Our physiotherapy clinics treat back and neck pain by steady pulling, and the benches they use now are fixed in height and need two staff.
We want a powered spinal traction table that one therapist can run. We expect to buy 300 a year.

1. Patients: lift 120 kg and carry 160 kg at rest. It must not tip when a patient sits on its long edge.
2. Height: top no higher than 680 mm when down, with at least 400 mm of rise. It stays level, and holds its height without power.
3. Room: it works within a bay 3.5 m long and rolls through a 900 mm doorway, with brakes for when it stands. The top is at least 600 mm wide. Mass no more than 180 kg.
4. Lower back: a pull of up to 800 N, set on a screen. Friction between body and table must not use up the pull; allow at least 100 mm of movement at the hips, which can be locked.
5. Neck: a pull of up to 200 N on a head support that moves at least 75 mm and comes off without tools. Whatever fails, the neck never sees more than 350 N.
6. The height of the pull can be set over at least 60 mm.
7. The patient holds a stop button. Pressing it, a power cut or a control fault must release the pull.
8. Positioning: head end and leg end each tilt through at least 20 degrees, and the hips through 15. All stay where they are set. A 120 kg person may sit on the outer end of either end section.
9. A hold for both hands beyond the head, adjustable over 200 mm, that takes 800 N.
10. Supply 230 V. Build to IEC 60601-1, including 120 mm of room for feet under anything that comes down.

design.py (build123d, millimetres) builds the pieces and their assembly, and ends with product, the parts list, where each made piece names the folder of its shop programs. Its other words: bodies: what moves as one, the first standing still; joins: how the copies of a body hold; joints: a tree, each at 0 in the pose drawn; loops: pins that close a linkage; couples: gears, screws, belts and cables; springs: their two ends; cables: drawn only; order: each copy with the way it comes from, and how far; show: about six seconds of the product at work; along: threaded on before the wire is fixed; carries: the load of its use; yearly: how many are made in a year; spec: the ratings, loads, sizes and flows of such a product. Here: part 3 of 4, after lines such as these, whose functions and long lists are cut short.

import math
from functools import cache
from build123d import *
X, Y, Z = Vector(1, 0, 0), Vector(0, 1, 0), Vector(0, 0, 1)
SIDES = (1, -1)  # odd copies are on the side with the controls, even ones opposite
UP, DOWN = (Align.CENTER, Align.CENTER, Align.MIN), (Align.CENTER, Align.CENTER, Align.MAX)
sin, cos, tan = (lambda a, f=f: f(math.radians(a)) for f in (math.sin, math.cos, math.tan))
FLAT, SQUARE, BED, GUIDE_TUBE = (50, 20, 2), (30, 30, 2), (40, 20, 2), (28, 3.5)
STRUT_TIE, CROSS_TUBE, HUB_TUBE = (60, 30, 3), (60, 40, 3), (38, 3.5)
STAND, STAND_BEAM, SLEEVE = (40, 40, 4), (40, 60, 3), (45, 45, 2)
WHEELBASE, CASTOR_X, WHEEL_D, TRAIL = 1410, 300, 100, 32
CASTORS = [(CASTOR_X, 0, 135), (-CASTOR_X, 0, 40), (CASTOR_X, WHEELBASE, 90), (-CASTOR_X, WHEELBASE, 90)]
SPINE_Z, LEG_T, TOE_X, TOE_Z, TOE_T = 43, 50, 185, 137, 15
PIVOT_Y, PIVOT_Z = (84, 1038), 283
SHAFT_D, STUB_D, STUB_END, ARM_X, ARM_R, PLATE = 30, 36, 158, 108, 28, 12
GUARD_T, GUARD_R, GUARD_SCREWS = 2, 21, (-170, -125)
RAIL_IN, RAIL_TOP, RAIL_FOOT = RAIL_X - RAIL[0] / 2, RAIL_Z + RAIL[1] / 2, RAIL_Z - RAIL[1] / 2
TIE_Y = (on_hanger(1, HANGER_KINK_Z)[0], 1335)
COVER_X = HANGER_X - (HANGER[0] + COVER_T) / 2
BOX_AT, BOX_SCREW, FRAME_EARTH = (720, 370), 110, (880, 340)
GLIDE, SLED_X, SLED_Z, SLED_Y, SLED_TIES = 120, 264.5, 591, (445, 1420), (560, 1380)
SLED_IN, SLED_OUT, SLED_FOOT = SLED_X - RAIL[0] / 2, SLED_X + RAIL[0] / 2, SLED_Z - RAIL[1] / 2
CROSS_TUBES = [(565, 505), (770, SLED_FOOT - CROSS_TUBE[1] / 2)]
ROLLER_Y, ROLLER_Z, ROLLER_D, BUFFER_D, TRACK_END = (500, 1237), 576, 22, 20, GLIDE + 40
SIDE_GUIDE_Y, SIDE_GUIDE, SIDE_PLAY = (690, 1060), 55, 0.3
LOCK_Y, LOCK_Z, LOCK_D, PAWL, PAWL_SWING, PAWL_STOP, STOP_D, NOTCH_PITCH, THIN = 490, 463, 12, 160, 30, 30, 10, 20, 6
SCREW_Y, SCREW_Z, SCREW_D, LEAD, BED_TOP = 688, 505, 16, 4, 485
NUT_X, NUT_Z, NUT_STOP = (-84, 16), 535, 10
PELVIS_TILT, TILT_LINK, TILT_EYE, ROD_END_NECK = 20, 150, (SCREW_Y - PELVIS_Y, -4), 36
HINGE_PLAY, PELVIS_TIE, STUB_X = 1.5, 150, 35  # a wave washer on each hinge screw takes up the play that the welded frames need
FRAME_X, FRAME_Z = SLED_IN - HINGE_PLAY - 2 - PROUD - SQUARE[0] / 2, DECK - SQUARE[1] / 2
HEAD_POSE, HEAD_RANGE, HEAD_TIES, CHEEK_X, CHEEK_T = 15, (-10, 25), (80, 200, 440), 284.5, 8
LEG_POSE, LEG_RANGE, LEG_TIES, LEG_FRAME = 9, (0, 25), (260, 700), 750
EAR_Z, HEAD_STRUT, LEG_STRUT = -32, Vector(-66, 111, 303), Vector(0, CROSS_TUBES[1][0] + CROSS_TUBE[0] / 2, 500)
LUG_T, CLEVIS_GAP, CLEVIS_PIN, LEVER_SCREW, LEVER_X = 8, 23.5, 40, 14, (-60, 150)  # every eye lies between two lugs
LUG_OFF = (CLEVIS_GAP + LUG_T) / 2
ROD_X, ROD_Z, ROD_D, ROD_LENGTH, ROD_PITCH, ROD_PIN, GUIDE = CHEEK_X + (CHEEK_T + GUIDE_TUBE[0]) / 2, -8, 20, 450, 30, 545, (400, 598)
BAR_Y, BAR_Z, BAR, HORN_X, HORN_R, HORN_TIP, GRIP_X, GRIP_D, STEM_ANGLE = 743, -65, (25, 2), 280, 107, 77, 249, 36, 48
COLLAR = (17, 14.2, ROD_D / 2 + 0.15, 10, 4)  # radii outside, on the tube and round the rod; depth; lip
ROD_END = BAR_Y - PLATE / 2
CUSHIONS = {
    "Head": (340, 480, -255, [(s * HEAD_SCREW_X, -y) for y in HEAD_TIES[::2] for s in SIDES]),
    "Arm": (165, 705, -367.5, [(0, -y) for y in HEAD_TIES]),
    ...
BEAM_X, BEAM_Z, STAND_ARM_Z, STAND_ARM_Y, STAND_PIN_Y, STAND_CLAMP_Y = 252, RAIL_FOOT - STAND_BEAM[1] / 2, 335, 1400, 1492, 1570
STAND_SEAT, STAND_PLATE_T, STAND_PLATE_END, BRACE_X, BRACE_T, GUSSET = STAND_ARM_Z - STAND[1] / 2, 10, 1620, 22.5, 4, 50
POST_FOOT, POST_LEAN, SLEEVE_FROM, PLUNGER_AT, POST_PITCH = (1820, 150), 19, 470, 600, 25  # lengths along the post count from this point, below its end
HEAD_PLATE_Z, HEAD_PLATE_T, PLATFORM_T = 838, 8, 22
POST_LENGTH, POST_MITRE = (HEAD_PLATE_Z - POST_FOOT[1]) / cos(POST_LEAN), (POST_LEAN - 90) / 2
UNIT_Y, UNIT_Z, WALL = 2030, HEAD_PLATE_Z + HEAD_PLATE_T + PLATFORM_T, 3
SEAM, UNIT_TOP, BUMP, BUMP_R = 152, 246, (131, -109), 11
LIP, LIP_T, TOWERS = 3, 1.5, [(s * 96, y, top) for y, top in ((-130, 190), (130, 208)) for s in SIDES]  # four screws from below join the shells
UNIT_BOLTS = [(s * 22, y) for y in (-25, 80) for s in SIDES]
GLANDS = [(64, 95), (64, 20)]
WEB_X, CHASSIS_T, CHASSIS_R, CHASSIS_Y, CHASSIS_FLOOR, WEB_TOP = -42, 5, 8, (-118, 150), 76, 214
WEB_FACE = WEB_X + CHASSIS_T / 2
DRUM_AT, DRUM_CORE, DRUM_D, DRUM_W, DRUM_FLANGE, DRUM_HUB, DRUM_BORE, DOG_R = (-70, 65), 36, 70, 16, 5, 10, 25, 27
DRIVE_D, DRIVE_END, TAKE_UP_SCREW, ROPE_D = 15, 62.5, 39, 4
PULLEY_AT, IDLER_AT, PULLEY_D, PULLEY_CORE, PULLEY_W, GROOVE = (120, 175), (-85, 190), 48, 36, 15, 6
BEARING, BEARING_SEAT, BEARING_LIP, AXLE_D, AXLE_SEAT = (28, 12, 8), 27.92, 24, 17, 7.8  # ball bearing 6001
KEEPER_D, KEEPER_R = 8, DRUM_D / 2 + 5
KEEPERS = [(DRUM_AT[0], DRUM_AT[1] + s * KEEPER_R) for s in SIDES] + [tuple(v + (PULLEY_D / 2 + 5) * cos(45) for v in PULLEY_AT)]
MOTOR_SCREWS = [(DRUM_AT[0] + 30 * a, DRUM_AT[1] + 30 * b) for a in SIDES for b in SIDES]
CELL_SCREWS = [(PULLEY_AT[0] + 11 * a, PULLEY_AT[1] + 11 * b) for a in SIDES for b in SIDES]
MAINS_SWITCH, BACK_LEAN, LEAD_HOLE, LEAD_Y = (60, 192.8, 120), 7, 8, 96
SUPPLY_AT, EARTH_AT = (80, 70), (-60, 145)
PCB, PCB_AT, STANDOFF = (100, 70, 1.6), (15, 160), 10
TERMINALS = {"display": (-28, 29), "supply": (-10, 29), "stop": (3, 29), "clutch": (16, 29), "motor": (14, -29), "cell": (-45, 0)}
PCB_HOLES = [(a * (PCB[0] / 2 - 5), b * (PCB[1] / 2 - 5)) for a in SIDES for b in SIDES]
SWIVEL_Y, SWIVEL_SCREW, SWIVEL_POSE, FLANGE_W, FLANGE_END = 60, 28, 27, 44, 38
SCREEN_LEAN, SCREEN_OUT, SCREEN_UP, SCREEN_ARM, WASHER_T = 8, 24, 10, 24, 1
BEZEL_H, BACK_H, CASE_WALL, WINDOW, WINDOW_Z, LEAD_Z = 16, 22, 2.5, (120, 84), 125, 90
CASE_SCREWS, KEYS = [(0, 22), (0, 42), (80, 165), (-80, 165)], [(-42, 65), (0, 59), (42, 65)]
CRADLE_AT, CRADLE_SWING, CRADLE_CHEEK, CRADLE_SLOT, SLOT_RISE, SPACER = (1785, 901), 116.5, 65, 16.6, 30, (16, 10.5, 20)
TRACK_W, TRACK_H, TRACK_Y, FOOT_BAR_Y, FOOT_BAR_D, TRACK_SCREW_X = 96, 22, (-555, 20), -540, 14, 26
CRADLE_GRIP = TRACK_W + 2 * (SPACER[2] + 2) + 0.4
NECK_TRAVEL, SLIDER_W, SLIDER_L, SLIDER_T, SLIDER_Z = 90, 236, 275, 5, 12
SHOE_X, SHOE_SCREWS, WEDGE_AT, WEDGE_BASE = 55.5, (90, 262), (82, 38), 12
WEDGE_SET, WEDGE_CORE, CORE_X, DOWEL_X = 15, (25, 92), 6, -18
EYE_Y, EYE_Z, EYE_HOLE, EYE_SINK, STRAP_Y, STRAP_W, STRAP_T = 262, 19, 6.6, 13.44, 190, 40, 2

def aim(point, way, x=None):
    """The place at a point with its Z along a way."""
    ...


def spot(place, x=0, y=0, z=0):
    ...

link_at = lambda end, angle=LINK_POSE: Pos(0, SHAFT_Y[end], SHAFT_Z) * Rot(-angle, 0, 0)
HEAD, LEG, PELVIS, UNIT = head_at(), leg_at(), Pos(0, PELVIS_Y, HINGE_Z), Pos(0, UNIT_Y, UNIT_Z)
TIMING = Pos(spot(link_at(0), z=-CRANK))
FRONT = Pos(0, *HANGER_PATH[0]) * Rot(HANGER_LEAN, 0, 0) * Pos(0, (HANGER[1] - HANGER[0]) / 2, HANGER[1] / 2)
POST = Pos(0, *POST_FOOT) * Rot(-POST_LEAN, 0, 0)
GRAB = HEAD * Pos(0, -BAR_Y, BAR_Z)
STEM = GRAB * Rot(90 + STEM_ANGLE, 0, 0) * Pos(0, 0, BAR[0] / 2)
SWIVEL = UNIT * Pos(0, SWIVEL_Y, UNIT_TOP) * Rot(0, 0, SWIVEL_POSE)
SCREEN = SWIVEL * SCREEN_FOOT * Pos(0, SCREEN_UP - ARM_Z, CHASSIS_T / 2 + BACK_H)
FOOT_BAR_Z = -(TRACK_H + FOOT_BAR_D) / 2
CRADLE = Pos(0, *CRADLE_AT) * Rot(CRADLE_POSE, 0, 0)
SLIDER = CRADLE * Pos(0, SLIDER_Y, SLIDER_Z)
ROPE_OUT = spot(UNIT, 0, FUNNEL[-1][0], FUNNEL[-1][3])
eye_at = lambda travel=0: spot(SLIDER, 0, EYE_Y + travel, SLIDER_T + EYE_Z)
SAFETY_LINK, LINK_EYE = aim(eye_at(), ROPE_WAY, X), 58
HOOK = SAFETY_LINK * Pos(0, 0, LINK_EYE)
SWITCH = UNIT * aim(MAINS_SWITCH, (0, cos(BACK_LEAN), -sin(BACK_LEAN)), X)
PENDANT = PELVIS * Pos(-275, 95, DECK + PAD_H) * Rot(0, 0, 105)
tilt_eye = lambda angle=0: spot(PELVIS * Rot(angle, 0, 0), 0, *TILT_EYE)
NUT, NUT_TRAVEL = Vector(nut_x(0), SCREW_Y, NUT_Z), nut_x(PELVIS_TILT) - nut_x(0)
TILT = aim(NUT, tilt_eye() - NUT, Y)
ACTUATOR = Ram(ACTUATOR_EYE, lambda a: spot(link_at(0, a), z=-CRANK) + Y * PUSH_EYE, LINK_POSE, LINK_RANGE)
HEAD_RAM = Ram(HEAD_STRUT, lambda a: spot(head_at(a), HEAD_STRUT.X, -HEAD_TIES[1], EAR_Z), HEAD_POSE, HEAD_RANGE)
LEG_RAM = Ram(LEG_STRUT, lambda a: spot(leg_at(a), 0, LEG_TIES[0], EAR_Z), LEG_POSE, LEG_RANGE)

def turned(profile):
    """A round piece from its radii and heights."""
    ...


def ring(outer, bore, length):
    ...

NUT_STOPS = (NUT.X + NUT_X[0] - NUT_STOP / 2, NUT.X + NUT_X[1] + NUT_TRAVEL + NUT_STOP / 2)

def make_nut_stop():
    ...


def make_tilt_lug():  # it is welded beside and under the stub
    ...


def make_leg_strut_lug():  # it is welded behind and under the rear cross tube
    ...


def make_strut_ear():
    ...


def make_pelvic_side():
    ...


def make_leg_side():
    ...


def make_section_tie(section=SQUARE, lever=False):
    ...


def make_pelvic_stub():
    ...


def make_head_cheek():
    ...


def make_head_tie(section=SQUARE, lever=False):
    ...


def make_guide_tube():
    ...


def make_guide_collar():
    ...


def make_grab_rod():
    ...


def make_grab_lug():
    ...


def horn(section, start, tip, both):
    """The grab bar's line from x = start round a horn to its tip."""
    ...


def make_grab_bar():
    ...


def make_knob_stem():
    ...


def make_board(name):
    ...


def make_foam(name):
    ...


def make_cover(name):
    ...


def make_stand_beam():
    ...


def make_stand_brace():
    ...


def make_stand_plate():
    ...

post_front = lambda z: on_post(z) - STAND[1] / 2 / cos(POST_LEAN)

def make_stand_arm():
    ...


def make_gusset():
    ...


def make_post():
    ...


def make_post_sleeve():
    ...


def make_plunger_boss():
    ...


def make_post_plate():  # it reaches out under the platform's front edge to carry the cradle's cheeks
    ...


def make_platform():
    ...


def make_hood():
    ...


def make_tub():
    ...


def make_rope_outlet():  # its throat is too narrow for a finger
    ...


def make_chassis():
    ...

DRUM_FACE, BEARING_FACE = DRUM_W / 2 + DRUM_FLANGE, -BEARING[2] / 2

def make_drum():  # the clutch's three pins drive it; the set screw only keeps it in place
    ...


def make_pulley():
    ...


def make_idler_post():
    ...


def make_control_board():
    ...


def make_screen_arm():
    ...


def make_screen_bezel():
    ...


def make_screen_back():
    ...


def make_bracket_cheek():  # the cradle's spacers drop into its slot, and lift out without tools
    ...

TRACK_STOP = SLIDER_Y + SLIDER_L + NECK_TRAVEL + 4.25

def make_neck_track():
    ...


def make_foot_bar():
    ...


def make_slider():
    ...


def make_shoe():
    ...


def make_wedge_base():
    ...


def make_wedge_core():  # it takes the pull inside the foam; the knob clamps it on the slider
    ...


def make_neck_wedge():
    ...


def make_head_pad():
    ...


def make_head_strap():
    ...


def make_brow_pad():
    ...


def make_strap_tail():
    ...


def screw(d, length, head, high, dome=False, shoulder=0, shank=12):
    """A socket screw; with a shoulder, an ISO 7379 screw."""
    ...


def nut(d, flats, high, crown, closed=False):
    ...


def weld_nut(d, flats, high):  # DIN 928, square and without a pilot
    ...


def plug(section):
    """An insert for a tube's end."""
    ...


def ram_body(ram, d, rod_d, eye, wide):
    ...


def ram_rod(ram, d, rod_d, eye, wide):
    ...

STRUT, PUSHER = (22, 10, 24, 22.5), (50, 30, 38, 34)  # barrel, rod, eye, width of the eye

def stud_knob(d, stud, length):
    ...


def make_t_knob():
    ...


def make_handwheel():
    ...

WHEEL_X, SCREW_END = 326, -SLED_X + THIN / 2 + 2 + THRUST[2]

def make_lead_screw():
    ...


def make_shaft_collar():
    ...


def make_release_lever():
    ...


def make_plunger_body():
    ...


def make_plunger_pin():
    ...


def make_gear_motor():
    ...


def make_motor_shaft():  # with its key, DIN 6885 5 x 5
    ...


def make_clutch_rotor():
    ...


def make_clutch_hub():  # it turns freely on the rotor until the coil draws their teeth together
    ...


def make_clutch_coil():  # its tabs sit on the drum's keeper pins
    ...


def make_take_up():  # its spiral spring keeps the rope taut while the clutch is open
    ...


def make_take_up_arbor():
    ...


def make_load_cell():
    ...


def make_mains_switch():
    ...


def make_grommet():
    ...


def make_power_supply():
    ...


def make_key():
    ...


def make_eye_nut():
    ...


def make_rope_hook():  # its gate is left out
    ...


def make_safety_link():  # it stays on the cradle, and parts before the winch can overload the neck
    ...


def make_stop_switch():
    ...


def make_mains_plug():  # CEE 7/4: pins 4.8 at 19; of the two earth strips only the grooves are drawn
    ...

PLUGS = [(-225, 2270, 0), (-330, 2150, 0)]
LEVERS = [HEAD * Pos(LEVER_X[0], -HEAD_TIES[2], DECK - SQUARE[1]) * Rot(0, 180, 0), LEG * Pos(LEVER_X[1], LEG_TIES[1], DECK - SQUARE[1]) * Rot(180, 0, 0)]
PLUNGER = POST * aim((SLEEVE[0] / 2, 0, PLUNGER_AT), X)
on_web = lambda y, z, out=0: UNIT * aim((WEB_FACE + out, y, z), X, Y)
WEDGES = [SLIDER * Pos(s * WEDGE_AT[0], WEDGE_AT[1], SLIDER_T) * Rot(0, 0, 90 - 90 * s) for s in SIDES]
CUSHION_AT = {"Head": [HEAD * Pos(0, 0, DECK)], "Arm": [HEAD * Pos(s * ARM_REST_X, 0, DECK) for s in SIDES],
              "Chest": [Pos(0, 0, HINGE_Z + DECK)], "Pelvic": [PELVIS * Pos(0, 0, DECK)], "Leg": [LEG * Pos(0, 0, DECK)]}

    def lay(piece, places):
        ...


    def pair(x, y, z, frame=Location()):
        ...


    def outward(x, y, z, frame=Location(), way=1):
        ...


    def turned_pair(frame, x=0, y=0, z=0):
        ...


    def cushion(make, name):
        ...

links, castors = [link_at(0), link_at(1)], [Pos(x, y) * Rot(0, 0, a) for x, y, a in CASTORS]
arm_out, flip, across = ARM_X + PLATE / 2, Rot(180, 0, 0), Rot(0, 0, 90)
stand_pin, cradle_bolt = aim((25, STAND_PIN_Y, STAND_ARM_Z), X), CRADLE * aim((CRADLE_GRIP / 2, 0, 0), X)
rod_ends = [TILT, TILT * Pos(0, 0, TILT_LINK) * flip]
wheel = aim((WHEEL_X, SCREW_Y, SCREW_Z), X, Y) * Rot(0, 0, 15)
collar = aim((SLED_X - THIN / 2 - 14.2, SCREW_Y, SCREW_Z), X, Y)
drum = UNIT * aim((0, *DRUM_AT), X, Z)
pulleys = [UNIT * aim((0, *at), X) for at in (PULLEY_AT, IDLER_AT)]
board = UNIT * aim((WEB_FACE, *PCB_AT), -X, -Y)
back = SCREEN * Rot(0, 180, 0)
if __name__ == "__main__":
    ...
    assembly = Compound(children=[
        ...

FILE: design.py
        *lay(nut(12, 18, 4.8, 6), [at * Pos(0, 0, ROD_END_NECK) * flip for at in rod_ends]),  # Link nut
        aim((0, SCREW_Y, SCREW_Z), X) * make_lead_screw(),  # Lead screw-1
        collar * make_shaft_collar(),  # Shaft collar-1
        wheel * make_handwheel(),  # Handwheel-1

        *lay(make_nut_stop(), [Pos(x, SCREW_Y, BED_TOP + NUT_STOP / 2) for x in NUT_STOPS]),  # Nut stop
        *lay(screw(4.8, 16, 9.1, 4, True), [at for lever in LEVERS for at in pair(LEVER_SCREW, 0, 4, lever)]
             + [at for y in SHOE_SCREWS for at in pair(SHOE_X, y, SLIDER_T, SLIDER)]
             + [UNIT * Pos(x, y, top - WALL) * flip for x, y, top in TOWERS]),  # Tapping screw
        *lay(screw(4.8, 32, 9.1, 4, True), [back * Pos(*at, BACK_H) for at in CASE_SCREWS[2:]]),  # Case screw
        *lay(screw(4.8, 38, 9.1, 4, True), [back * Pos(*at, BACK_H + CHASSIS_T) for at in CASE_SCREWS[:2]]),  # Arm screw
        *lay(make_leg_strut_lug(), pair(LUG_OFF, 0, 0, Pos(LEG_STRUT))),  # Leg strut lug
        *lay(make_pelvic_side(), pair(FRAME_X, 0, FRAME_Z, PELVIS)),  # Pelvic side
        PELVIS * Pos(0, PELVIS_TIE, FRAME_Z) * make_section_tie(),  # Section tie-1
        LEG * Pos(0, LEG_TIES[0], FRAME_Z) * make_section_tie(STRUT_TIE),  # Leg strut tie-1
        PELVIS * Pos(STUB_X, 0, FRAME_Z) * make_pelvic_stub(),  # Pelvic stub-1
        *lay(make_tilt_lug(), [Pos(tilt_eye() + Y * s * LUG_OFF) for s in SIDES]),  # Tilt lug
        *lay(make_leg_side(), pair(FRAME_X, 0, FRAME_Z, LEG)),  # Leg side
        LEG * Pos(0, LEG_TIES[1], FRAME_Z) * make_section_tie(lever=True),  # Leg end tie-1
        *lay(make_strut_ear(), pair(LUG_OFF, -HEAD_TIES[1], EAR_Z, HEAD * Pos(HEAD_STRUT.X, 0)) + pair(LUG_OFF, LEG_TIES[0], EAR_Z, LEG)),  # Strut ear
        HEAD_RAM.at_eye * flip * ram_body(HEAD_RAM, *STRUT),  # Head strut-1
        HEAD_RAM.at_foot * flip * ram_rod(HEAD_RAM, *STRUT),  # Head strut rod-1
        LEG_RAM.at_foot * ram_body(LEG_RAM, *STRUT),  # Leg strut-1
        LEG_RAM.at_eye * ram_rod(LEG_RAM, *STRUT),  # Leg strut rod-1
        *lay(make_release_lever(), LEVERS),  # Release lever
        *lay(make_head_cheek(), pair(CHEEK_X, 0, 0, HEAD)),  # Head cheek
        HEAD * Pos(0, -HEAD_TIES[0], FRAME_Z) * make_head_tie(),  # Head tie-1
        HEAD * Pos(0, -HEAD_TIES[1], FRAME_Z) * make_head_tie(STRUT_TIE),  # Head strut tie-1
        HEAD * Pos(0, -HEAD_TIES[2], FRAME_Z) * make_head_tie(lever=True),  # Head end tie-1
        *lay(make_guide_tube(), pair(ROD_X, 0, ROD_Z, HEAD)),  # Guide tube
        *lay(make_guide_collar(), [at * aim((0, 0, 0), -Y, X) for at in pair(ROD_X, -GUIDE[1], ROD_Z, HEAD)]),  # Guide collar
        *lay(screw(3, 6, 5.6, 2.4, True), [at * flip for at in pair(ROD_X, COLLAR[3] / 2 - GUIDE[1], ROD_Z - COLLAR[0], HEAD)]),  # Collar screw
        *lay(make_grab_rod(), pair(ROD_X, 0, ROD_Z, HEAD)),  # Grab rod
        *lay(turned([(0, -47), (3, -47), (3, 0), (6.5, 0), (6.5, 5, 2), (0, 5)]), outward(ROD_X + 14, -ROD_PIN, ROD_Z, HEAD)),  # Lock pin
        GRAB * make_grab_bar(),  # Grab bar-1
        *lay(make_grab_lug(), turned_pair(GRAB)),  # Grab lug
        *lay(screw(8, 25, 14, 4.4, True), [at * aim((0, 0, 0), -Y) for at in pair(ROD_X, -ROD_END - PLATE, ROD_Z, HEAD)]),  # Grab screw
        *lay(horn((GRIP_D, (GRIP_D - BAR[0]) / 2), GRIP_X, HORN_TIP + 2, False), turned_pair(GRAB)),  # Foam grip
        *lay(plug(BAR), outward(HORN_TIP, 0, 2 * HORN_R, GRAB, -1)),  # Round plug
        STEM * make_knob_stem(),  # Knob stem-1
        STEM * Pos(0, 0, 30) * Rot(0, 0, -30) * make_t_knob(),  # T-knob-1
        *cushion(make_board, "Head"),  # Head board
        *cushion(make_foam, "Head"),  # Head foam
        *cushion(make_cover, "Head"),  # Head cover
        *cushion(make_board, "Arm"),  # Arm board
        *cushion(make_foam, "Arm"),  # Arm foam
        *cushion(make_cover, "Arm"),  # Arm cover
        *cushion(make_board, "Chest"),  # Chest board
        *cushion(make_foam, "Chest"),  # Chest foam
        *cushion(make_cover, "Chest"),  # Chest cover
        *cushion(make_board, "Pelvic"),  # Pelvic board
        *cushion(make_foam, "Pelvic"),  # Pelvic foam
        *cushion(make_cover, "Pelvic"),  # Pelvic cover
        *cushion(make_board, "Leg"),  # Leg board
        *cushion(make_foam, "Leg"),  # Leg foam
        *cushion(make_cover, "Leg"),  # Leg cover
        *lay(screw(4.8, 16, 9.1, 4, True), [at * Pos(x, y, -(STRUT_TIE if y == -HEAD_TIES[1] else SQUARE)[2]) * flip
                                            for name in CUSHIONS for at in CUSHION_AT[name] for x, y in CUSHIONS[name][3]]),  # Cushion screw
        Location((0, TIE_Y[1], BEAM_Z)) * make_stand_beam(),  # Stand beam-1
        *lay(plug(STAND_BEAM), outward(BEAM_X, TIE_Y[1], BEAM_Z) + [at * across for y, z in CROSS_TUBES for at in outward(SLED_OUT, y, z)]),  # Beam plug
        *lay(make_stand_brace(), pair(BRACE_X, 0, 0)),  # Stand brace
        Location((0, 0, STAND_SEAT - STAND_PLATE_T / 2)) * make_stand_plate(),  # Stand plate-1
        Location((0, 0, STAND_ARM_Z)) * make_stand_arm(),  # Stand arm-1
        Location((0, post_front(STAND_SEAT + STAND[1]), STAND_SEAT + STAND[1])) * make_gusset(),  # Gusset-1
        aim((0, STAND_ARM_Y, STAND_ARM_Z), -Y, X) * plug(STAND),  # Stand plug-1
        Location((0, STAND_CLAMP_Y, STAND_SEAT + STAND[2])) * ring(16, 10.5, STAND[1] - 2 * STAND[2]),  # Stand spacer-1
        Location((0, STAND_CLAMP_Y, STAND_SEAT + STAND[1])) * screw(10, 50, 16, 10),  # Clamp screw-1
        POST * make_post(),  # Post-1
        POST * make_post_sleeve(),  # Post sleeve-1
        PLUNGER * make_plunger_boss(),  # Plunger boss-1
        PLUNGER * Pos(0, 0, 14) * make_plunger_body(),  # Plunger-1
        PLUNGER * Pos(0, 0, 14) * make_plunger_pin(),  # Plunger pin-1
        UNIT * Pos(0, 0, -PLATFORM_T - HEAD_PLATE_T / 2) * make_post_plate(),  # Post plate-1
        UNIT * Pos(0, 0, -PLATFORM_T / 2) * make_platform(),  # Platform-1
        *lay(screw(8, 45, 14, 4.4, True), [UNIT * Pos(*at, -PLATFORM_T - HEAD_PLATE_T) * flip for at in UNIT_BOLTS]),  # Unit screw
        UNIT * make_tub(),  # Tub-1
        UNIT * make_hood(),  # Hood-1
        UNIT * make_rope_outlet(),  # Rope outlet-1
        UNIT * make_chassis(),  # Chassis-1
        *lay(weld_nut(8, 14, 6.5), [UNIT * Pos(*at, WALL + CHASSIS_T) for at in UNIT_BOLTS]),  # Unit nut
        UNIT * Pos(0, SWIVEL_Y, UNIT_TOP - WALL - CHASSIS_T) * flip * weld_nut(10, 17, 8),  # Swivel nut-1
        SWITCH * make_mains_switch(),  # Mains switch-1
        *lay(make_grommet(), [UNIT * Pos(0, LEAD_Y, UNIT_TOP), back * Pos(0, LEAD_Z, BACK_H)]),  # Grommet
        *lay(turned([(3.5, -8), (6, -8), (6, 0), (8.3, 0), (8.3, 22, 3), (3.5, 22)]), [UNIT * Pos(*at, WALL + CHASSIS_T) for at in GLANDS]),  # Cable gland
        on_web(*DRUM_AT, -CHASSIS_T) * make_gear_motor(),  # Gear motor-1
        drum * make_motor_shaft(),  # Motor shaft-1
        drum * make_clutch_rotor(),  # Clutch rotor-1
        drum * make_clutch_hub(),  # Clutch hub-1
        drum * make_clutch_coil(),  # Clutch coil-1
        drum * make_drum(),  # Drum-1
        drum * Pos(0, 0, WEB_FACE) * make_take_up(),  # Take-up-1
        drum * Pos(0, 0, WEB_FACE) * make_take_up_arbor(),  # Take-up arbor-1
        *lay(Cylinder(KEEPER_D / 2, 80, align=UP), [on_web(*at, -CHASSIS_T) for at in KEEPERS]),  # Keeper pin
        UNIT * make_load_cell(),  # Load cell-1
        UNIT * Pos(0, *IDLER_AT) * make_idler_post(),  # Idler post-1
        *lay(make_pulley(), pulleys),  # Pulley
        *lay(ring(17.1, *BEARING[1:]), [at * Pos(0, 0, BEARING_FACE) for at in pulleys]),  # Inner ring
        *lay(ring(BEARING[0], 17.6, BEARING[2]), [at * Pos(0, 0, BEARING_FACE) for at in pulleys]),  # Outer ring
        *lay(screw(6, 16, 10, 6), [on_web(*at) for at in MOTOR_SCREWS] + [on_web(*at, -CHASSIS_T) * flip for at in CELL_SCREWS]),  # Drive screw
        on_web(*SUPPLY_AT) * make_power_supply(),  # Power supply-1
        board * Pos(0, 0, STANDOFF) * make_control_board(),  # Control board-1
        *lay(ring(4.2, 3, STANDOFF), [board * Pos(*at) for at in PCB_HOLES]),  # Standoff
        *lay(screw(3, 8, 5.6, 2.4, True), [board * Pos(*at, STANDOFF + PCB[2]) for at in PCB_HOLES]),  # Board screw
        *lay(screw(5, 10, 8.5, 5), pair(SWIVEL_SCREW, SWIVEL_Y, UNIT_TOP, UNIT) + [CRADLE * Pos(TRACK_SCREW_X, TRACK_STOP, TRACK_H / 2)]
             + [at for y in GUARD_SCREWS for at in pair(ARM_X, y, ARM_R + GUARD_T, links[0])]),  # Cap screw
        SWIVEL * Pos(0, 0, 2 * WASHER_T + CHASSIS_T) * screw(10, 16, 18, 9, shoulder=10),  # Swivel screw-1
        SWIVEL * make_screen_arm(),  # Screen arm-1
        SCREEN * make_screen_bezel(),  # Screen bezel-1
        back * make_screen_back(),  # Screen back-1
        SCREEN * Pos(0, WINDOW_Z, BEZEL_H - CASE_WALL) * Box(138, 100, 12, align=DOWN),  # Display-1
        *lay(make_key(), [SCREEN * Pos(*at, BEZEL_H - CASE_WALL) for at in KEYS]),  # Key
        *lay(make_bracket_cheek(), pair(CRADLE_CHEEK, *CRADLE_AT)),  # Bracket cheek
        cradle_bolt * screw(10, 160, 16, 10),  # Cradle bolt-1
        *lay(ring(*SPACER), outward(CRADLE_GRIP / 2 - 2, 0, 0, CRADLE, -1)),  # Spacer
        *lay(ring(20, 10.5, 2), outward(CRADLE_GRIP / 2, 0, 0, CRADLE, -1)),  # Cradle washer
        CRADLE * make_neck_track(),  # Neck track-1
        CRADLE * Pos(0, FOOT_BAR_Y, FOOT_BAR_Z) * make_foot_bar(),  # Foot bar-1
        *lay(screw(5, 35, 8.5, 5), pair(TRACK_SCREW_X, FOOT_BAR_Y, TRACK_H / 2, CRADLE)),  # Foot bar screw
        SLIDER * make_slider(),  # Slider-1
        *lay(make_shoe(), turned_pair(SLIDER, SHOE_X, sum(SHOE_SCREWS) / 2, -SLIDER_Z)),  # Shoe
        *lay(make_wedge_base(), WEDGES),  # Wedge base
        *lay(make_wedge_core(), [at * Pos(CORE_X, 0) for at in WEDGES]),  # Wedge core
        *lay(Cylinder(4, 16, align=UP), [at * Pos(DOWEL_X, 0, 0.5 - SLIDER_T) for at in WEDGES]),  # Wedge dowel
        *lay(stud_knob(30, 8, 20), [at * Pos(CORE_X, 0, -SLIDER_T) * flip for at in WEDGES]),  # Wedge knob
        *lay(make_neck_wedge(), [at * Pos(0, 0, WEDGE_BASE) for at in WEDGES]),  # Neck wedge
        SLIDER * Pos(0, 0, SLIDER_T) * make_head_pad(),  # Head pad-1
        SLIDER * Pos(0, STRAP_Y, SLIDER_T + STRAP_T / 2) * make_head_strap(),  # Head strap-1
        SLIDER * Pos(0, STRAP_Y, SLIDER_T + STRAP_T / 2) * make_brow_pad(),  # Brow pad-1
        SLIDER * Pos(0, STRAP_Y - 70, -STRAP_T / 2) * make_strap_tail(),  # Strap tail-1
        SLIDER * Pos(0, EYE_Y, SLIDER_T) * make_eye_nut(),  # Eye nut-1

        SLIDER * Pos(0, EYE_Y) * flip * turned([(0, 0), (EYE_SINK / 2, 0), (3, 3 - EYE_SINK / 2), (3, -12), (0, -12)]),  # Eye screw-1
        SAFETY_LINK * make_safety_link(),  # Safety link-1

        HOOK * make_rope_hook(),  # Rope hook-1
        PENDANT * make_stop_switch(),  # Stop switch-1
        PENDANT * Pos(-12, 0, 18) * turned([(0, 0), (13, 0), (13, 7, 2), (0, 7)]),  # Stop key-1
        *lay(make_mains_plug(), [Pos(at) * Rot(0, 0, 90) for at in PLUGS]),  # Mains plug
    ])


# ---------------------------------------------------------------- the product

def c(text):
    """Copies by name: "Spine, Toe 1-3 5"."""
    found = []
    for item in text.split(","):
        name = " ".join(w for w in item.split() if not w[0].isdigit())
        runs = [w.split("-") for w in item.split() if w[0].isdigit()] or [["1"]]
        found += [f"{name}-{k}" for run in runs for k in range(int(run[0]), int(run[-1]) + 1)]
    return found


def join(kind, *pairs):
    """Each of "a / b" joins the copies of a to those of b in turn."""
    sides = [[c(half) for half in text.split("/")] for text in pairs]
    return [[one, b[k % len(b)], kind] for a, b in sides for k, one in enumerate(a)]


def put(text, way=Z, travel=100):
    return [{"put": [text] if text[0] == "@" else c(text), "from": way, "travel": travel}]


def sideways(text, travel=100, way=1):
    """Odd copies come from the side with the controls, even ones from the other."""
    return [{"put": c(text)[k::2], "from": X * s * way, "travel": travel} for k, s in enumerate(SIDES)]


def group(name, steps, way=Z, travel=100):
    return [{"group": name, "steps": steps}] + put("@" + name, way, travel)


def upholster(name, k, way):
    return group(f"{name} cushion {k}".lower(), put(f"{name} board {k}") + put(f"{name} foam {k}", way) + put(f"{name} cover {k}", way), way)


def made(material, finish, names):
    return {n: {"folder": n.lower().replace(" ", "_"), "material": material, "finish": finish} for n in names.split(", ")}


def bought(what, finish, names, **more):
    return {n: {"bought": what, "finish": finish, **more} for n in names.split(", ")}


def thread(male, d, pitch, start, end):
    return {"male": male, "d": d, "pitch": pitch, "from": list(start), "to": list(end)}


def shoulder_screw(name, length, shank=12):
    d, pitch, long = {12: (10, 1.5, 16), 16: (12, 1.75, 18)}[shank]
    return bought(f"shoulder screw ISO 7379 {shank} x {length}, M{d}, 12.9, with locking patch", "blackened steel", name, material="steel",
                  threads=[thread(True, d, pitch, (0, 0, -length), (0, 0, -length - long))])


def joint(kind, name, on, moves, at, axis=X, span=None, **more):
    return {"name": name, "type": kind, "on": on, "moves": moves, "at": list(at), "axis": axis, **({"range": list(span)} if span else {}), **more}


def cable(d, finish, *points):
    """Each point: body, place, way."""
    return {"d": d, "finish": finish, "through": [[body, list(at), list(way)] for body, at, way in points]}


def in_unit(x, y, z, way):
    return "stand", spot(UNIT, x, y, z), way


def round_wheel(centre, heading, turn=1):
    """Where the rope passes a wheel of the unit at so many degrees from Y."""
    r = turn * (PULLEY_CORE + ROPE_D) / 2
    return in_unit(0, centre[0] + r * sin(heading), centre[1] - r * cos(heading), (0, cos(heading), sin(heading)))


def terminal(name, k=0, way=X):
    u, v = TERMINALS[name]
    return in_unit(WEB_FACE - STANDOFF - PCB[2], PCB_AT[0] - u - k, PCB_AT[1] + v, way)


def over_web(name, k=0):
    """Up beside the web, over its edge and down to the board."""
    y = PCB_AT[0] - TERMINALS[name][0] - k
    return in_unit(WEB_FACE + 12, y, WEB_TOP - 15, Z), in_unit(WEB_X - 8, y, WEB_TOP + 8, -X), terminal(name, k)


STEEL, STRONG, PALE, BLACK, WHITE, ZINC = "mild steel S235", "structural steel S355", "#cfd2d8 paint", "black plastic", "#f4f5f7 plastic", "zinc steel"
axes = lambda place: (place.x_axis.direction, place.y_axis.direction, place.z_axis.direction)
(_, HEAD_BACK, HEAD_UP), (_, LEG_BACK, LEG_UP), (_, CRADLE_BACK, CRADLE_UP) = axes(HEAD), axes(LEG), axes(CRADLE)
(_, FRONT_BACK, FRONT_UP), POST_UP, FACING, LINK_UP = axes(FRONT), axes(POST)[2], axes(SCREEN)[2], axes(link_at(0))[2]
rope = lambda travel: (eye_at(travel) - ROPE_OUT).length
WINCH_TURN = math.degrees((rope(0) - rope(NECK_TRAVEL)) / ((DRUM_CORE + ROPE_D) / 2))
WHEEL_TURN = NUT_TRAVEL / LEAD * 360
CLUTCH = "electromagnetic tooth clutch 24 V 12 W, 25 Nm, open without current, bore 15 with keyway"
CORES, MAINS = ((2.5, "red plastic"), (-2.5, BLACK)), ("brown plastic", "blue plastic")
CORD_END = in_unit(*GLANDS[0], WALL + CHASSIS_T + 22, Z)
DISPLAY_BACK = BEZEL_H - CASE_WALL - 12
LEAD_X = 25 - COVER_X
BOX_PORT = lambda y, way: ("frame", (LEAD_X, BOX_AT[0] + y, BOX_AT[1] - 55), way)

product = {
    "name": "Spinal traction table",
    "yearly": 300,
    "pieces": {
        **made(STRONG, PALE, "Spine, Cross leg, Toe, Pedestal, Pedestal cap, Block stop, Clevis lug, Link shaft, Link hub, Link arm, Link stub, Timing bar, Push beam, Push lug, "
               "Rail, Nose, Front tie, Rear tie, Hanger sleeve, Head strut lug, Bearer, Hinge post, Track, Lock bracket, Stop pin, Spring lug, "
               "Carriage rail, Carriage tie, Carriage tube, Roller boss, Rack, Screw hanger, Nut bed, Nut stop, Leg strut lug, Hinge sleeve, Pelvic side, Section tie, Pelvic stub, Tilt lug, "
               "Leg side, Leg strut tie, Leg end tie, Strut ear, Head cheek, Head tie, Head strut tie, Head end tie, Guide tube, Grab lug, Knob stem, "
               "Stand beam, Stand brace, Stand arm, Gusset, Stand plate, Post, Post sleeve, Plunger boss, Post plate, Bracket cheek, "
               "Lock rod, Toggle lever, Toggle anchor, Toggle lug"),
        **made(STRONG, "dark grey paint", "Screen arm"),
        **made(STRONG, ZINC, "Pawl, Pawl hub, Tilt link, Chassis, Idler post"),
        **made(STEEL, PALE, "Near hanger, Far hanger, Near cover, Far cover, Front cover, Switch plate, Grab bar"),
        **made(STEEL, "dark grey paint", "Link guard"),
        **made("steel C45", "chrome", "Grab rod"),
        **made("spring steel", ZINC, "Glide spring, Toggle spring"),
        **made("aluminium 6061-T6", "aluminium", "Drum, Foot bar, Slider, Wedge core"),
        **made("aluminium 6063-T6", "aluminium", "Neck track"),
        **made("acetal (POM)", BLACK, "Shaft block, Nut block, Guide collar, Pulley, Shoe"),
        **made("ABS", BLACK, "Wedge base"),
        **made("plywood", "beech", "Head board, Arm board, Chest board, Pelvic board, Leg board"),
        **made("plywood", "black paint", "Platform"),
        **made("foam", "#e6dfc3 plastic", "Head foam, Arm foam, Chest foam, Pelvic foam, Leg foam"),
        **made("fabric", "#1d2842 plastic", "Head cover, Arm cover, Chest cover, Pelvic cover, Leg cover"),  # vinyl-coated
        **made("foam", "black rubber", "Neck wedge, Head pad, Brow pad"),
        **made("fabric", "black rubber", "Head strap, Strap tail"),
        **made("PC-ABS V0", WHITE, "Tub, Hood, Screen bezel, Screen back"),
        **made("PC-ABS V0", "#5f86c2 plastic", "Rope outlet"),
        **made("FR4", "green plastic", "Control board"),
        **bought("braked swivel castor 100 mm, 150 kg, M12 stem", ZINC, "Castor stem", threads=[thread(True, 12, 1.75, (0, 0, 2), (0, 0, TOE_T + 12))]),
        **bought("braked swivel castor 100 mm, 150 kg, M12 stem", ZINC, "Castor fork"),
        **bought("braked swivel castor 100 mm, 150 kg, M12 stem", "#4a4d52 plastic", "Castor wheel", material="rubber"),
        **bought("linear actuator 24 V 10 kN, self-locking, with limit switches", BLACK, "Actuator", grams=3200),
        **bought("linear actuator 24 V 10 kN, self-locking, with limit switches", "aluminium", "Actuator rod", grams=900),
        **bought("locking gas strut 300 N, long stroke, rigid lock 7 kN in compression", "black paint", "Head strut", grams=350),
        **bought("locking gas strut 300 N, long stroke, rigid lock 7 kN in compression", "chrome", "Head strut rod", grams=150),
        **bought("locking gas strut 500 N, short stroke, rigid lock 7 kN in compression", "black paint", "Leg strut", grams=350),
        **bought("locking gas strut 500 N, short stroke, rigid lock 7 kN in compression", "chrome", "Leg strut rod", grams=150),
        **bought("Bowden release lever for locking gas struts", BLACK, "Release lever", grams=60),
        **bought("actuator control box 230 V to 24 V 200 W, with fuse and earth terminal", "grey plastic", "Control box", grams=1500),
        **bought("momentary rocker switch 24 V", BLACK, "Rocker switch", grams=60),
        **bought("stud-type track roller KR22, M10 x 1", "steel", "Roller stud", threads=[thread(True, 10, 1, (0, 0, -11), (0, 0, -23))]),
        **bought("stud-type track roller KR22, M10 x 1", "steel", "Roller"),
        **bought("flanged plain bush 12 x 16 x 17", BLACK, "Bush", material="acetal (POM)"),
        **bought("flanged plain bush 16 x 20 x 12", BLACK, "Crank bush", material="acetal (POM)"),
        **bought("flanged plain bush 16 x 20 x 8", "brass", "Near screw bush", material="sintered bronze"),
        **bought("flanged plain bush 10 x 14 x 8", "brass", "Far screw bush", material="sintered bronze"),
        **bought("needle thrust bearing AXK 1024 with two washers AS 1024", "steel", "Thrust bearing"),
        **bought("high-misalignment rod end 12, M12 male, 10 kN", ZINC, "Rod end", material="steel", threads=[thread(True, 12, 1.75, (0, 0, 22), (0, 0, 54))]),
        **bought("high-misalignment rod end 12, M12 male, 10 kN", "steel", "Rod end ball"),
        **bought("thrust screw M10 x 1 x 55 with acetal tip", "blackened steel", "Guide screw", threads=[thread(True, 10, 1, (0, 0, -5), (0, 0, -SIDE_GUIDE))]),
        **bought("spring pin ISO 8752 4 x 22", "blackened steel", "Spring pin", material="spring steel"),
        **bought("rubber buffer 20 x 11 with M8 insert", "black rubber", "Buffer", threads=[thread(False, 8, 1.25, (0, 0, 0), (0, 0, 11))]),
        **bought("polyurethane buffer 22 x 12, 90 Shore A", "black rubber", "Home buffer", material="rubber"),
        **bought("tube plug 25 x 50", BLACK, "Rail plug", material="LDPE"),
        **bought("tube plug 30 x 30", BLACK, "Square plug", material="LDPE"),
        **bought("tube plug 40 x 40", BLACK, "Stand plug", material="LDPE"),
        **bought("tube plug 40 x 60", BLACK, "Beam plug", material="LDPE"),
        **bought("tube plug 25 round", BLACK, "Round plug", material="LDPE"),
        **bought("foam grip tube 25 x 36", "black rubber", "Foam grip", material="foam"),
        **bought("lobed knob 62, steel bush 12 with cross hole 4", BLACK, "Lock knob", material="PA6-GF30"),
        **bought("steel spacer 16 x 10.5 x 32", ZINC, "Stand spacer", material="steel"),
        **bought("lobed knob 30 with stud M8 x 20", BLACK, "Wedge knob", grams=20, threads=[thread(True, 8, 1.25, (0, 0, 0), (0, 0, -20))]),
        **bought("T-knob 58 with stud M8 x 12", BLACK, "T-knob", grams=30, threads=[thread(True, 8, 1.25, (0, 0, 0), (0, 0, -12))]),
        **bought("two-spoke handwheel 160 with folding handle, bore 16", BLACK, "Handwheel", material="PA6-GF30", threads=[thread(False, 6, 1, (0, 8, 8), (0, 18, 8))]),
        **bought("lead screw Tr16x4 with machined ends", "steel", "Lead screw", threads=[thread(True, SCREW_D, LEAD, (0, 0, SCREW_END), (0, 0, 0))]),
        **bought("shaft collar DIN 705 16", "blackened steel", "Shaft collar", threads=[thread(False, 6, 1, (0, 8, 6), (0, 14, 6))]),
        **bought("ball lock pin 6, grip 40", "blackened steel", "Lock pin"),
        **bought("spring index plunger M16 x 1.5, pin 8", "blackened steel", "Plunger", threads=[thread(True, 16, 1.5, (0, 0, 0), (0, 0, -13))]),
        **bought("spring index plunger M16 x 1.5, pin 8", BLACK, "Plunger pin"),
        **bought("worm gear motor 24 V 48 W, 25 Nm at 2 A, 6 rpm, self-locking", "aluminium", "Gear motor", grams=1700,
                 threads=[thread(False, 6, 1, (y - DRUM_AT[0], z - DRUM_AT[1], 0), (y - DRUM_AT[0], z - DRUM_AT[1], -14)) for y, z in MOTOR_SCREWS]),
        **bought("worm gear motor 24 V 48 W, 25 Nm at 2 A, 6 rpm, self-locking", "steel", "Motor shaft"),
        **bought(CLUTCH, "steel", "Clutch rotor", threads=[thread(False, 6, 1, (0, DRIVE_D / 2, DRIVE_END - 5), (0, 14, DRIVE_END - 5))]),
        **bought(CLUTCH, "steel", "Clutch hub, Clutch coil"),
        **bought("spiral spring cassette 0.1 Nm, 16 turns", BLACK, "Take-up, Take-up arbor", grams=35),
        **bought("radial load cell 2.5 kN for a rope pulley, strain gauge bridge", "aluminium", "Load cell",
                 threads=[thread(False, 10, 1.5, *((BEARING_FACE - AXLE_SEAT - deep, *PULLEY_AT) for deep in (0, 20)))]
                 + [thread(False, 6, 1, (WEB_FACE, *at), (WEB_FACE + 14, *at)) for at in CELL_SCREWS]),
        **bought("enclosed medical power supply 230 V to 24 V 100 W, with fuse", "aluminium", "Power supply", grams=380),
        **bought("serial touch display 5.7 inch, 24 V 3 W", "#8f98ad plastic", "Display", grams=190),
        **bought("oval push key 22 x 8", "#8a9099 plastic", "Key", grams=3),
        **bought("patient stop switch on a cord, normally closed, 24 V 2 A", WHITE, "Stop switch", grams=70),
        **bought("patient stop switch on a cord, normally closed, 24 V 2 A", "#d8444c plastic", "Stop key", grams=4),
        **bought("moulded mains plug CEE 7/4, 230 V, with earth", BLACK, "Mains plug", grams=45),
        **bought("crimp ring terminal M4, 1.5 mm2", "brass", "Earth lug", grams=1),
        **bought("serrated lock washer DIN 6798 M4", ZINC, "Toothed washer", material="spring steel"),
        **bought("light wave washer 24 x 13, 120 N at 1.0 high, 2.5 free", ZINC, "Wave washer, Hinge washer", material="spring steel"),
        **bought("large washer ISO 7093 M8", ZINC, "Block washer", material="steel"),
        **bought("steel spacer 12 x 8.4 x 25", ZINC, "Buffer sleeve", material="steel"),
        **bought("eye nut DIN 582 M6", ZINC, "Eye nut", threads=[thread(False, 6, 1, (0, 0, 0), (0, 0, 8.5))]),
        **bought("quick-release snap hook 48 mm, 2 kN", "stainless steel", "Rope hook"),
        **bought("break-away link 300 N with snap hook and eye", "stainless steel", "Safety link", grams=45),
        **bought("knurled rivet nut M5, flush head", ZINC, "Rivet nut", material="steel", threads=[thread(False, 5, 0.8, (0, 0, 0), (0, 0, -12))]),
        **bought("snap-in rocker switch, two poles, 250 V 6 A", BLACK, "Mains switch", material="PA6"),
        **bought("square weld nut DIN 928 M8", ZINC, "Unit nut", material="steel", threads=[thread(False, 8, 1.25, (0, 0, 0), (0, 0, 6.5))]),
        **bought("square weld nut DIN 928 M10", ZINC, "Swivel nut", material="steel", threads=[thread(False, 10, 1.5, (0, 0, 0), (0, 0, 8))]),
        **bought("rubber grommet 4 x 8 for a 3 mm wall", "black rubber", "Grommet", material="rubber"),
        **bought("nylon washer 24 x 13 x 1", WHITE, "Nylon washer", material="PA6"),
        **bought("steel spacer 16 x 10.5 x 20", ZINC, "Spacer", material="steel"),
        **shoulder_screw("Long pivot screw", 60), **shoulder_screw("Short pivot screw", 16), **shoulder_screw("Strut screw", CLEVIS_PIN), **shoulder_screw("Swivel screw", 10),
        **shoulder_screw("Frame pivot screw", 80), **shoulder_screw("Crank screw", 16, 16), **shoulder_screw("Hinge screw", 70), **shoulder_screw("Stand screw", 50),
        **bought("FOOT 18x2", "black rubber", "Post bumper"),
        **bought("FOOT 20x4", "black rubber", "Leg rest"),
        **{name: {"bought": size} for name, size in {
            "Dome nut": "DIN1587 M12", "Block screw": "ISO7380 M8x60", "Timing screw": "ISO4762 M8x25", "Pivot nut": "ISO7040 M10", "Crank nut": "ISO4035 M12",
            "Cover screw": "ISO7380 M5x12", "Pan screw": "ISO7045 M4x8", "Buffer screw": "ISO7380 M8x35", "Set screw": "ISO4026 M6x6",
            "Tapping screw": "TAPPING 4.8x16", "Case screw": "TAPPING 4.8x32", "Arm screw": "TAPPING 4.8x38",
            "Grab screw": "ISO7380 M8x25", "Collar screw": "ISO7045 M3x6", "Eye screw": "ISO10642 M6x12",
            "Box screw": "ISO7380 M5x12", "Box nut": "ISO7040 M5", "Earth nut": "ISO4032 M4",
            "Cushion screw": "TAPPING 4.8x16", "Unit screw": "ISO7380 M8x45", "Cable gland": "GLAND M12", "Drive screw": "ISO4762 M6x16",
            "Standoff": "STANDOFF M3x10", "Board screw": "ISO7045 M3x8", "Cap screw": "ISO4762 M5x10", "Cradle bolt": "ISO4762 M10x160", "Clamp screw": "ISO4762 M10x50", "Foot bar screw": "ISO4762 M5x35",
            "Strut nut": "ISO7040 M10", "Guide nut": "ISO4035 M10x1", "Link nut": "ISO4035 M12", "Blanking screw": "ISO7380 M5x8", "Cradle washer": "ISO7089 M10",
            "Keeper pin": "ISO2338 8x80", "Wedge dowel": "ISO2338 8x16", "Inner ring": "BEARING 6001", "Outer ring": "BEARING 6001"}.items()},
    },
    # Roller studs, and screws without a patch or lock nut that sit in moving parts or clamp plastics are set with thread locker
    "bodies": {
        "base": c("Spine"),
        **{f"castor {k}": c(f"Castor fork {k}") for k in range(1, 5)},
        **{f"wheel {k}": c(f"Castor wheel {k}") for k in range(1, 5)},
        **{f"roller {k}": c(f"Roller {k}") for k in range(1, 5)},
        **{f"lock pin {k}": c(f"Lock pin {k}") for k in (1, 2)},
        "front link": c("Link shaft, Link hub 1-2, Link arm 1-2, Link stub 1-2, Crank bush 1-2, Frame pivot screw 1-2, Link guard, Cap screw 4-7"),
        "rear link": c("Link shaft 2, Link hub 3-4, Link arm 3-4, Link stub 3-4, Crank bush 3-4, Frame pivot screw 3-4"),
        "timing bars": c("Timing bar 1-2, Push beam, Push lug 1-2, Timing screw 1-4, Crank screw 1-4, Crank nut 1-4, Long pivot screw 2, Pivot nut 6"),
        "actuator": c("Actuator"), "actuator rod": c("Actuator rod"),
        "frame": c("Rail 1-2, Nose 1-2, Front tie, Rear tie 1-2, Near hanger, Far hanger, Hanger sleeve 1-4, Near cover, Far cover, Front cover, Rivet nut 1-14, Cover screw 1-12, "
                   "Blanking screw 1-2, Control box, Box screw 1-2, Box nut 1-2, Toothed washer 2, Earth lug 2, Earth nut, Pan screw 8, Bush 1-8, "
                   "Head strut lug 1-2, Bearer 1-2, Hinge post 1-2, Post bumper 1-2, Switch plate, Rocker switch 1-2, Pan screw 1-4, Track 1-4, Home buffer 1-4, Buffer 1-2, Buffer sleeve 1-2, Buffer screw 1-2, "
                   "Rail plug 1-4, Square plug 1-4, Lock bracket 1-2, Stop pin, Toggle anchor, Toggle spring, Spring lug 1-2, Glide spring 1-2, Short pivot screw 1-2, Strut screw, Strut nut, "
                   "Chest board, Chest foam, Chest cover, Cushion screw 11-14, Stand beam, Beam plug 1-2, Stand brace 1-2, Stand plate, "
                   "Stand arm, Gusset, Stand plug, Stand screw, Pivot nut 7, Stand spacer, Clamp screw, Post"),
        "lock": c("Lock rod, Pawl, Pawl hub, Lock knob, Spring pin 1-2, Toggle lever, Toggle lug"),
        "carriage": c("Carriage rail 1-2, Carriage tie 1-2, Carriage tube 1-2, Beam plug 3-6, Roller stud 1-4, Roller boss 1-8, Guide screw 1-4, Guide nut 1-4, "
                      "Rack, Screw hanger, Near screw bush, Far screw bush, Thrust bearing, Nut bed, Nut stop 1-2, Leg rest 1-2, Leg strut lug 1-2, Spring lug 3-4, "
                      "Rail plug 5-6, Hinge screw 1-4, Hinge washer 1-4, Pivot nut 1-4, Strut screw 3, Strut nut 3"),
        "handwheel": c("Lead screw, Shaft collar, Handwheel, Set screw 1-2"), "nut": c("Nut block, Rod end ball, Strut screw 5, Strut nut 5"),
        "tilt link": c("Tilt link, Rod end 1-2, Link nut 1-2"),
        "pelvis": c("Pelvic side 1-2, Hinge sleeve 1-2, Bush 9-12, Section tie, Pelvic stub, Tilt lug 1-2, Rod end ball 2, Strut screw 6, Strut nut 6, "
                    "Pelvic board, Pelvic foam, Pelvic cover, Cushion screw 15-18, Stop switch, Stop key"),
        "leg": c("Leg side 1-2, Hinge sleeve 3-4, Bush 13-16, Leg strut tie, Leg end tie, Strut ear 3-4, Strut screw 4, Strut nut 4, Square plug 5-6, Release lever 2, Tapping screw 3-4, "
                 "Leg board, Leg foam, Leg cover, Cushion screw 19-22"),
        "head": c("Head cheek 1-2, Blanking screw 3-4, Head tie, Head strut tie, Head end tie, Strut ear 1-2, Strut screw 2, Strut nut 2, Guide tube 1-2, Guide collar 1-2, Collar screw 1-2, "
                  "Release lever, Tapping screw 1-2, Head board, Head foam, Head cover, Arm board 1-2, Arm foam 1-2, Arm cover 1-2, Cushion screw 1-10"),
        "head strut": c("Head strut"), "head strut rod": c("Head strut rod"), "leg strut": c("Leg strut"), "leg strut rod": c("Leg strut rod"),
        "grab bar": c("Grab bar, Grab lug 1-2, Grab rod 1-2, Grab screw 1-2, Foam grip 1-2, Round plug 1-2, Knob stem, T-knob"),
        "stand": c("Post sleeve, Plunger boss, Plunger, Post plate, Bracket cheek 1-2, Platform, Unit screw 1-4, Tub, Hood, Tapping screw 9-12, Rope outlet, Chassis, Unit nut 1-4, Swivel nut, "
                   "Mains switch, Grommet, Cable gland 1-2, Gear motor, Clutch coil, Take-up, Pan screw 9-10, Keeper pin 1-3, Load cell, Idler post, Inner ring 1-2, Short pivot screw 3-4, "
                   "Drive screw 1-8, Power supply, Pan screw 5-7, Toothed washer, Earth lug, Control board, Standoff 1-4, Board screw 1-4, Cap screw 1-2, Swivel screw, Nylon washer, Wave washer"),
        "plunger": c("Plunger pin"), "drum": c("Motor shaft, Clutch rotor, Clutch hub, Drum, Set screw 3-4, Take-up arbor"),
        **{f"pulley {k}": c(f"Pulley {k}, Outer ring {k}") for k in (1, 2)},
        "screen": c("Screen arm, Screen bezel, Screen back, Grommet 2, Display, Key 1-3, Case screw 1-2, Arm screw 1-2"),
        "cradle bolt": c("Cradle bolt, Spacer 1-2, Cradle washer 1-2, Pivot nut 8"), "cradle": c("Neck track, Foot bar, Foot bar screw 1-2, Cap screw 3"),
        "slider": c("Slider, Shoe 1-2, Tapping screw 5-8, Head pad, Head strap, Brow pad, Strap tail, Eye nut, Eye screw, Safety link, Rope hook"),
        **{f"wedge {k}": c(f"Wedge base {k}, Wedge core {k}, Wedge dowel {k}, Neck wedge {k}, Wedge knob {k}") for k in (1, 2)},
    },
    "joins": [
        # MIG fillets; the nuts are projection welded, and the toes' butt welds have their bevels ground by hand
        *join("weld", "Cross leg 1-2, Pedestal 1-2 / Spine", "Toe 1-4 / Cross leg 1 1 2 2", "Pedestal cap 1-2 / Pedestal 1-2", "Clevis lug 1-2 / Pedestal 2",
              "Block stop 1-4 / Pedestal cap 1 1 2 2", "Push lug 1-2 / Push beam", "Stop pin, Toggle anchor / Lock bracket 1-2", "Roller boss 1-8 / Carriage rail 1-2", "Nut stop 1-2 / Nut bed",
              "Unit nut 1-4, Swivel nut, Idler post / Chassis",
              "Link arm 1-4 / Link shaft 1 1 2 2", "Link stub 1-4, Link hub 1-4 / Link arm 1-4", "Nose 1-2, Hinge post 1-2, Track 1-4, Lock bracket 1-2, Switch plate / Rail 1-2",
              "Rear tie 1 1 2 2, Bearer 1 1 2 2 / Rail 1-2", "Track 3-4 / Rear tie 2", "Nose 1-2, Near hanger, Far hanger, Head strut lug 1-2 / Front tie", "Near hanger, Far hanger / Rear tie",
              "Hanger sleeve 1-4 / Near hanger, Far hanger", "Hinge sleeve 1-4 / Pelvic side 1-2, Leg side 1-2",
              "Spring lug 1-2 / Bearer", "Stand beam / Rear tie 2", "Stand brace 1 1 2 2 / Stand beam, Stand plate", "Stand arm, Gusset / Post",
              "Gusset / Stand arm", "Carriage tie 1 1 2 2, Carriage tube 2 2, Rack, Screw hanger / Carriage rail 1-2",
              "Rack 1 1, Screw hanger 1 1 / Nut bed, Carriage tube", "Spring lug 3-4 / Carriage tie", "Leg strut lug 1-2 / Carriage tube 2",
              "Pawl / Pawl hub", "Lock rod, Toggle lug / Toggle lever", "Pelvic side 1-2, Pelvic stub / Section tie", "Tilt lug 1-2 / Pelvic stub", "Leg strut tie 1 1, Leg end tie 1 1 / Leg side 1-2",
              "Strut ear 1-4 / Head strut tie 1 1, Leg strut tie 1 1", "Head tie 1 1, Head strut tie 1 1, Head end tie 1 1, Guide tube 1-2 / Head cheek 1-2", "Grab lug 1-2, Knob stem / Grab bar",
              "Plunger boss, Post plate / Post sleeve", "Bracket cheek 1-2 / Post plate"),
        *join("press", "Crank bush 1-4 / Link arm 1-4", "Bush 1-8 / Hanger sleeve 1-4", "Bush 9-12 / Hinge sleeve 1-2", "Bush 13-16 / Hinge sleeve 3-4",
              "Near screw bush, Far screw bush / Rack, Screw hanger", "Spring pin 1-2 / Lock rod", "Rail plug 1-6 / Nose 1-2, Rail 1-2, Carriage rail 1-2",
              "Square plug 1-6 / Bearer 1 1 2 2, Leg side 1-2", "Beam plug 1-6 / Stand beam 1 1, Carriage tube 1 1 2 2", "Stand plug / Stand arm",
              "Round plug 1-2 / Grab bar", "Standoff 1-4, Keeper pin 1-3 / Chassis", "Outer ring 1-2 / Pulley 1-2"),

        # The foam is glued; the covers are stapled round the boards
        *[j for name in CUSHIONS for k in ("1-2" if name == "Arm" else "1",) for j in join("glue", f"{name} foam {k}, {name} cover {k} / {name} board {k}")],

        # The head pad, brow pad and straps hold by hook-and-loop tape
        *join("glue", "Foam grip 1-2 / Grab bar", "Post bumper 1-2 / Hinge post 1-2", "Home buffer 1-4 / Rail 1-2", "Leg rest 1-2 / Carriage tie 2", "Rope outlet / Hood", "Display, Key 1-3 / Screen bezel",
              "Neck wedge 1-2, Wedge core 1-2, Wedge dowel 1-2 / Wedge base 1-2", "Neck wedge 1-2 / Wedge core 1-2", "Head pad, Head strap, Strap tail / Slider", "Brow pad / Head strap"),
        *join("crimp", "Rivet nut 1-10 / Near hanger, Far hanger", "Rivet nut 11-12 / Front tie", "Rivet nut 13-14 / Rail 1-2"),
        *join("snap", "Mains switch / Tub"),
        *join("linked", "Rope hook, Eye nut / Safety link"),
        *join("rests", "Stop switch / Pelvic cover"),
    ],
    "joints": [
        *[joint("hinge", f"swivel {k}", "base", f"castor {k}", (x, y, TOE_Z), Z) for k, (x, y, _) in enumerate(CASTORS, 1)],
        *[joint("hinge", f"roll {k}", f"castor {k}", f"wheel {k}", (x + TRAIL * cos(a), y + TRAIL * sin(a), WHEEL_D / 2), [-sin(a), cos(a), 0]) for k, (x, y, a) in enumerate(CASTORS, 1)],
        joint("hinge", "actuator swing", "base", "actuator", ACTUATOR.foot),
        # The actuator's limit switches are set to this stroke
        joint("slide", "lift", "actuator", "actuator rod", ACTUATOR.eye, ACTUATOR.way, ACTUATOR.range, holds_by=c("Actuator, Actuator rod")),
        joint("hinge", "front link", "base", "front link", spot(link_at(0)), -X),
        joint("hinge", "rear link", "base", "rear link", spot(link_at(1)), -X),
        joint("hinge", "frame pivot", "front link", "frame", (0, PIVOT_Y[0], PIVOT_Z)),
        joint("hinge", "timing pivot", "front link", "timing bars", spot(TIMING)),
        joint("hinge", "lock", "frame", "lock", (0, LOCK_Y, LOCK_Z), -X, (0, PAWL_SWING)),
        # The cradle is lifted off before the carriage moves or the leg section is raised
        joint("slide", "glide", "frame", "carriage", (0, ROLLER_Y[0], ROLLER_Z), Y, (0, GLIDE), after={"lock": PAWL_SWING}, holds_by=c("Pawl, Rack")),
        *[joint("hinge", f"roller {k + 1}", "carriage", f"roller {k + 1}", (SIDES[k % 2] * (RAIL_IN - PLATE / 2), ROLLER_Y[k // 2], ROLLER_Z)) for k in range(4)],
        joint("hinge", "handwheel", "carriage", "handwheel", (0, SCREW_Y, SCREW_Z), -X, (0, WHEEL_TURN)),
        joint("slide", "nut", "carriage", "nut", NUT, X, (0, NUT_TRAVEL)),
        joint("ball", "tilt link", "nut", "tilt link", NUT, axes(TILT)[2]),
        joint("hinge", "pelvic tilt", "carriage", "pelvis", spot(PELVIS)),
        joint("hinge", "leg tilt", "carriage", "leg", spot(LEG)),
        joint("hinge", "leg strut swing", "carriage", "leg strut", LEG_RAM.foot),
        joint("slide", "leg strut", "leg strut", "leg strut rod", LEG_RAM.eye, LEG_RAM.way, LEG_RAM.range, holds_by=c("Leg strut, Leg strut rod")),
        joint("hinge", "head tilt", "frame", "head", spot(HEAD), -X),
        joint("hinge", "head strut swing", "frame", "head strut rod", HEAD_RAM.foot),
        joint("slide", "head strut", "head strut rod", "head strut", HEAD_RAM.eye, HEAD_RAM.way, HEAD_RAM.range, holds_by=c("Head strut, Head strut rod")),
        *[joint("slide", f"lock pin {k}", "head", f"lock pin {k}", spot(HEAD, s * ROD_X, -ROD_PIN, ROD_Z), X * s, (0, 55), loose=True) for k, s in enumerate(SIDES, 1)],
        joint("slide", "reach", "head", "grab bar", spot(HEAD, ROD_X, -ROD_PIN, ROD_Z), -HEAD_BACK, (GUIDE[1] + 4 - ROD_END, ROD_LENGTH - ROD_END + GUIDE[1] + 10),
              comes_out=True, holds_by=c("Lock pin, Grab rod")),
        # Four heights; the spring inside the plunger holds its pin in
        joint("slide", "post", "frame", "stand", spot(POST, z=PLUNGER_AT), POST_UP, (0, POST_LENGTH - SLEEVE_FROM + 20), comes_out=True, after={"plunger": 8}, holds_by=c("Plunger pin, Post")),
        joint("slide", "plunger", "stand", "plunger", spot(PLUNGER), X, (0, 8)),
        # The drum holds 1.7 m of rope in three layers, for the pelvic belt, which is left out; this range is that with the rope on the cradle
        # The clutch is drawn shut; the stop switch, the watchdog or a power cut opens it, and the rope runs out
        joint("hinge", "winch", "stand", "drum", spot(UNIT, 0, *DRUM_AT), X, (0, WINCH_TURN), holds_by=c("Gear motor, Motor shaft")),
        *[joint("hinge", f"pulley {k}", "stand", f"pulley {k}", spot(UNIT, 0, *at)) for k, at in enumerate((PULLEY_AT, IDLER_AT), 1)],
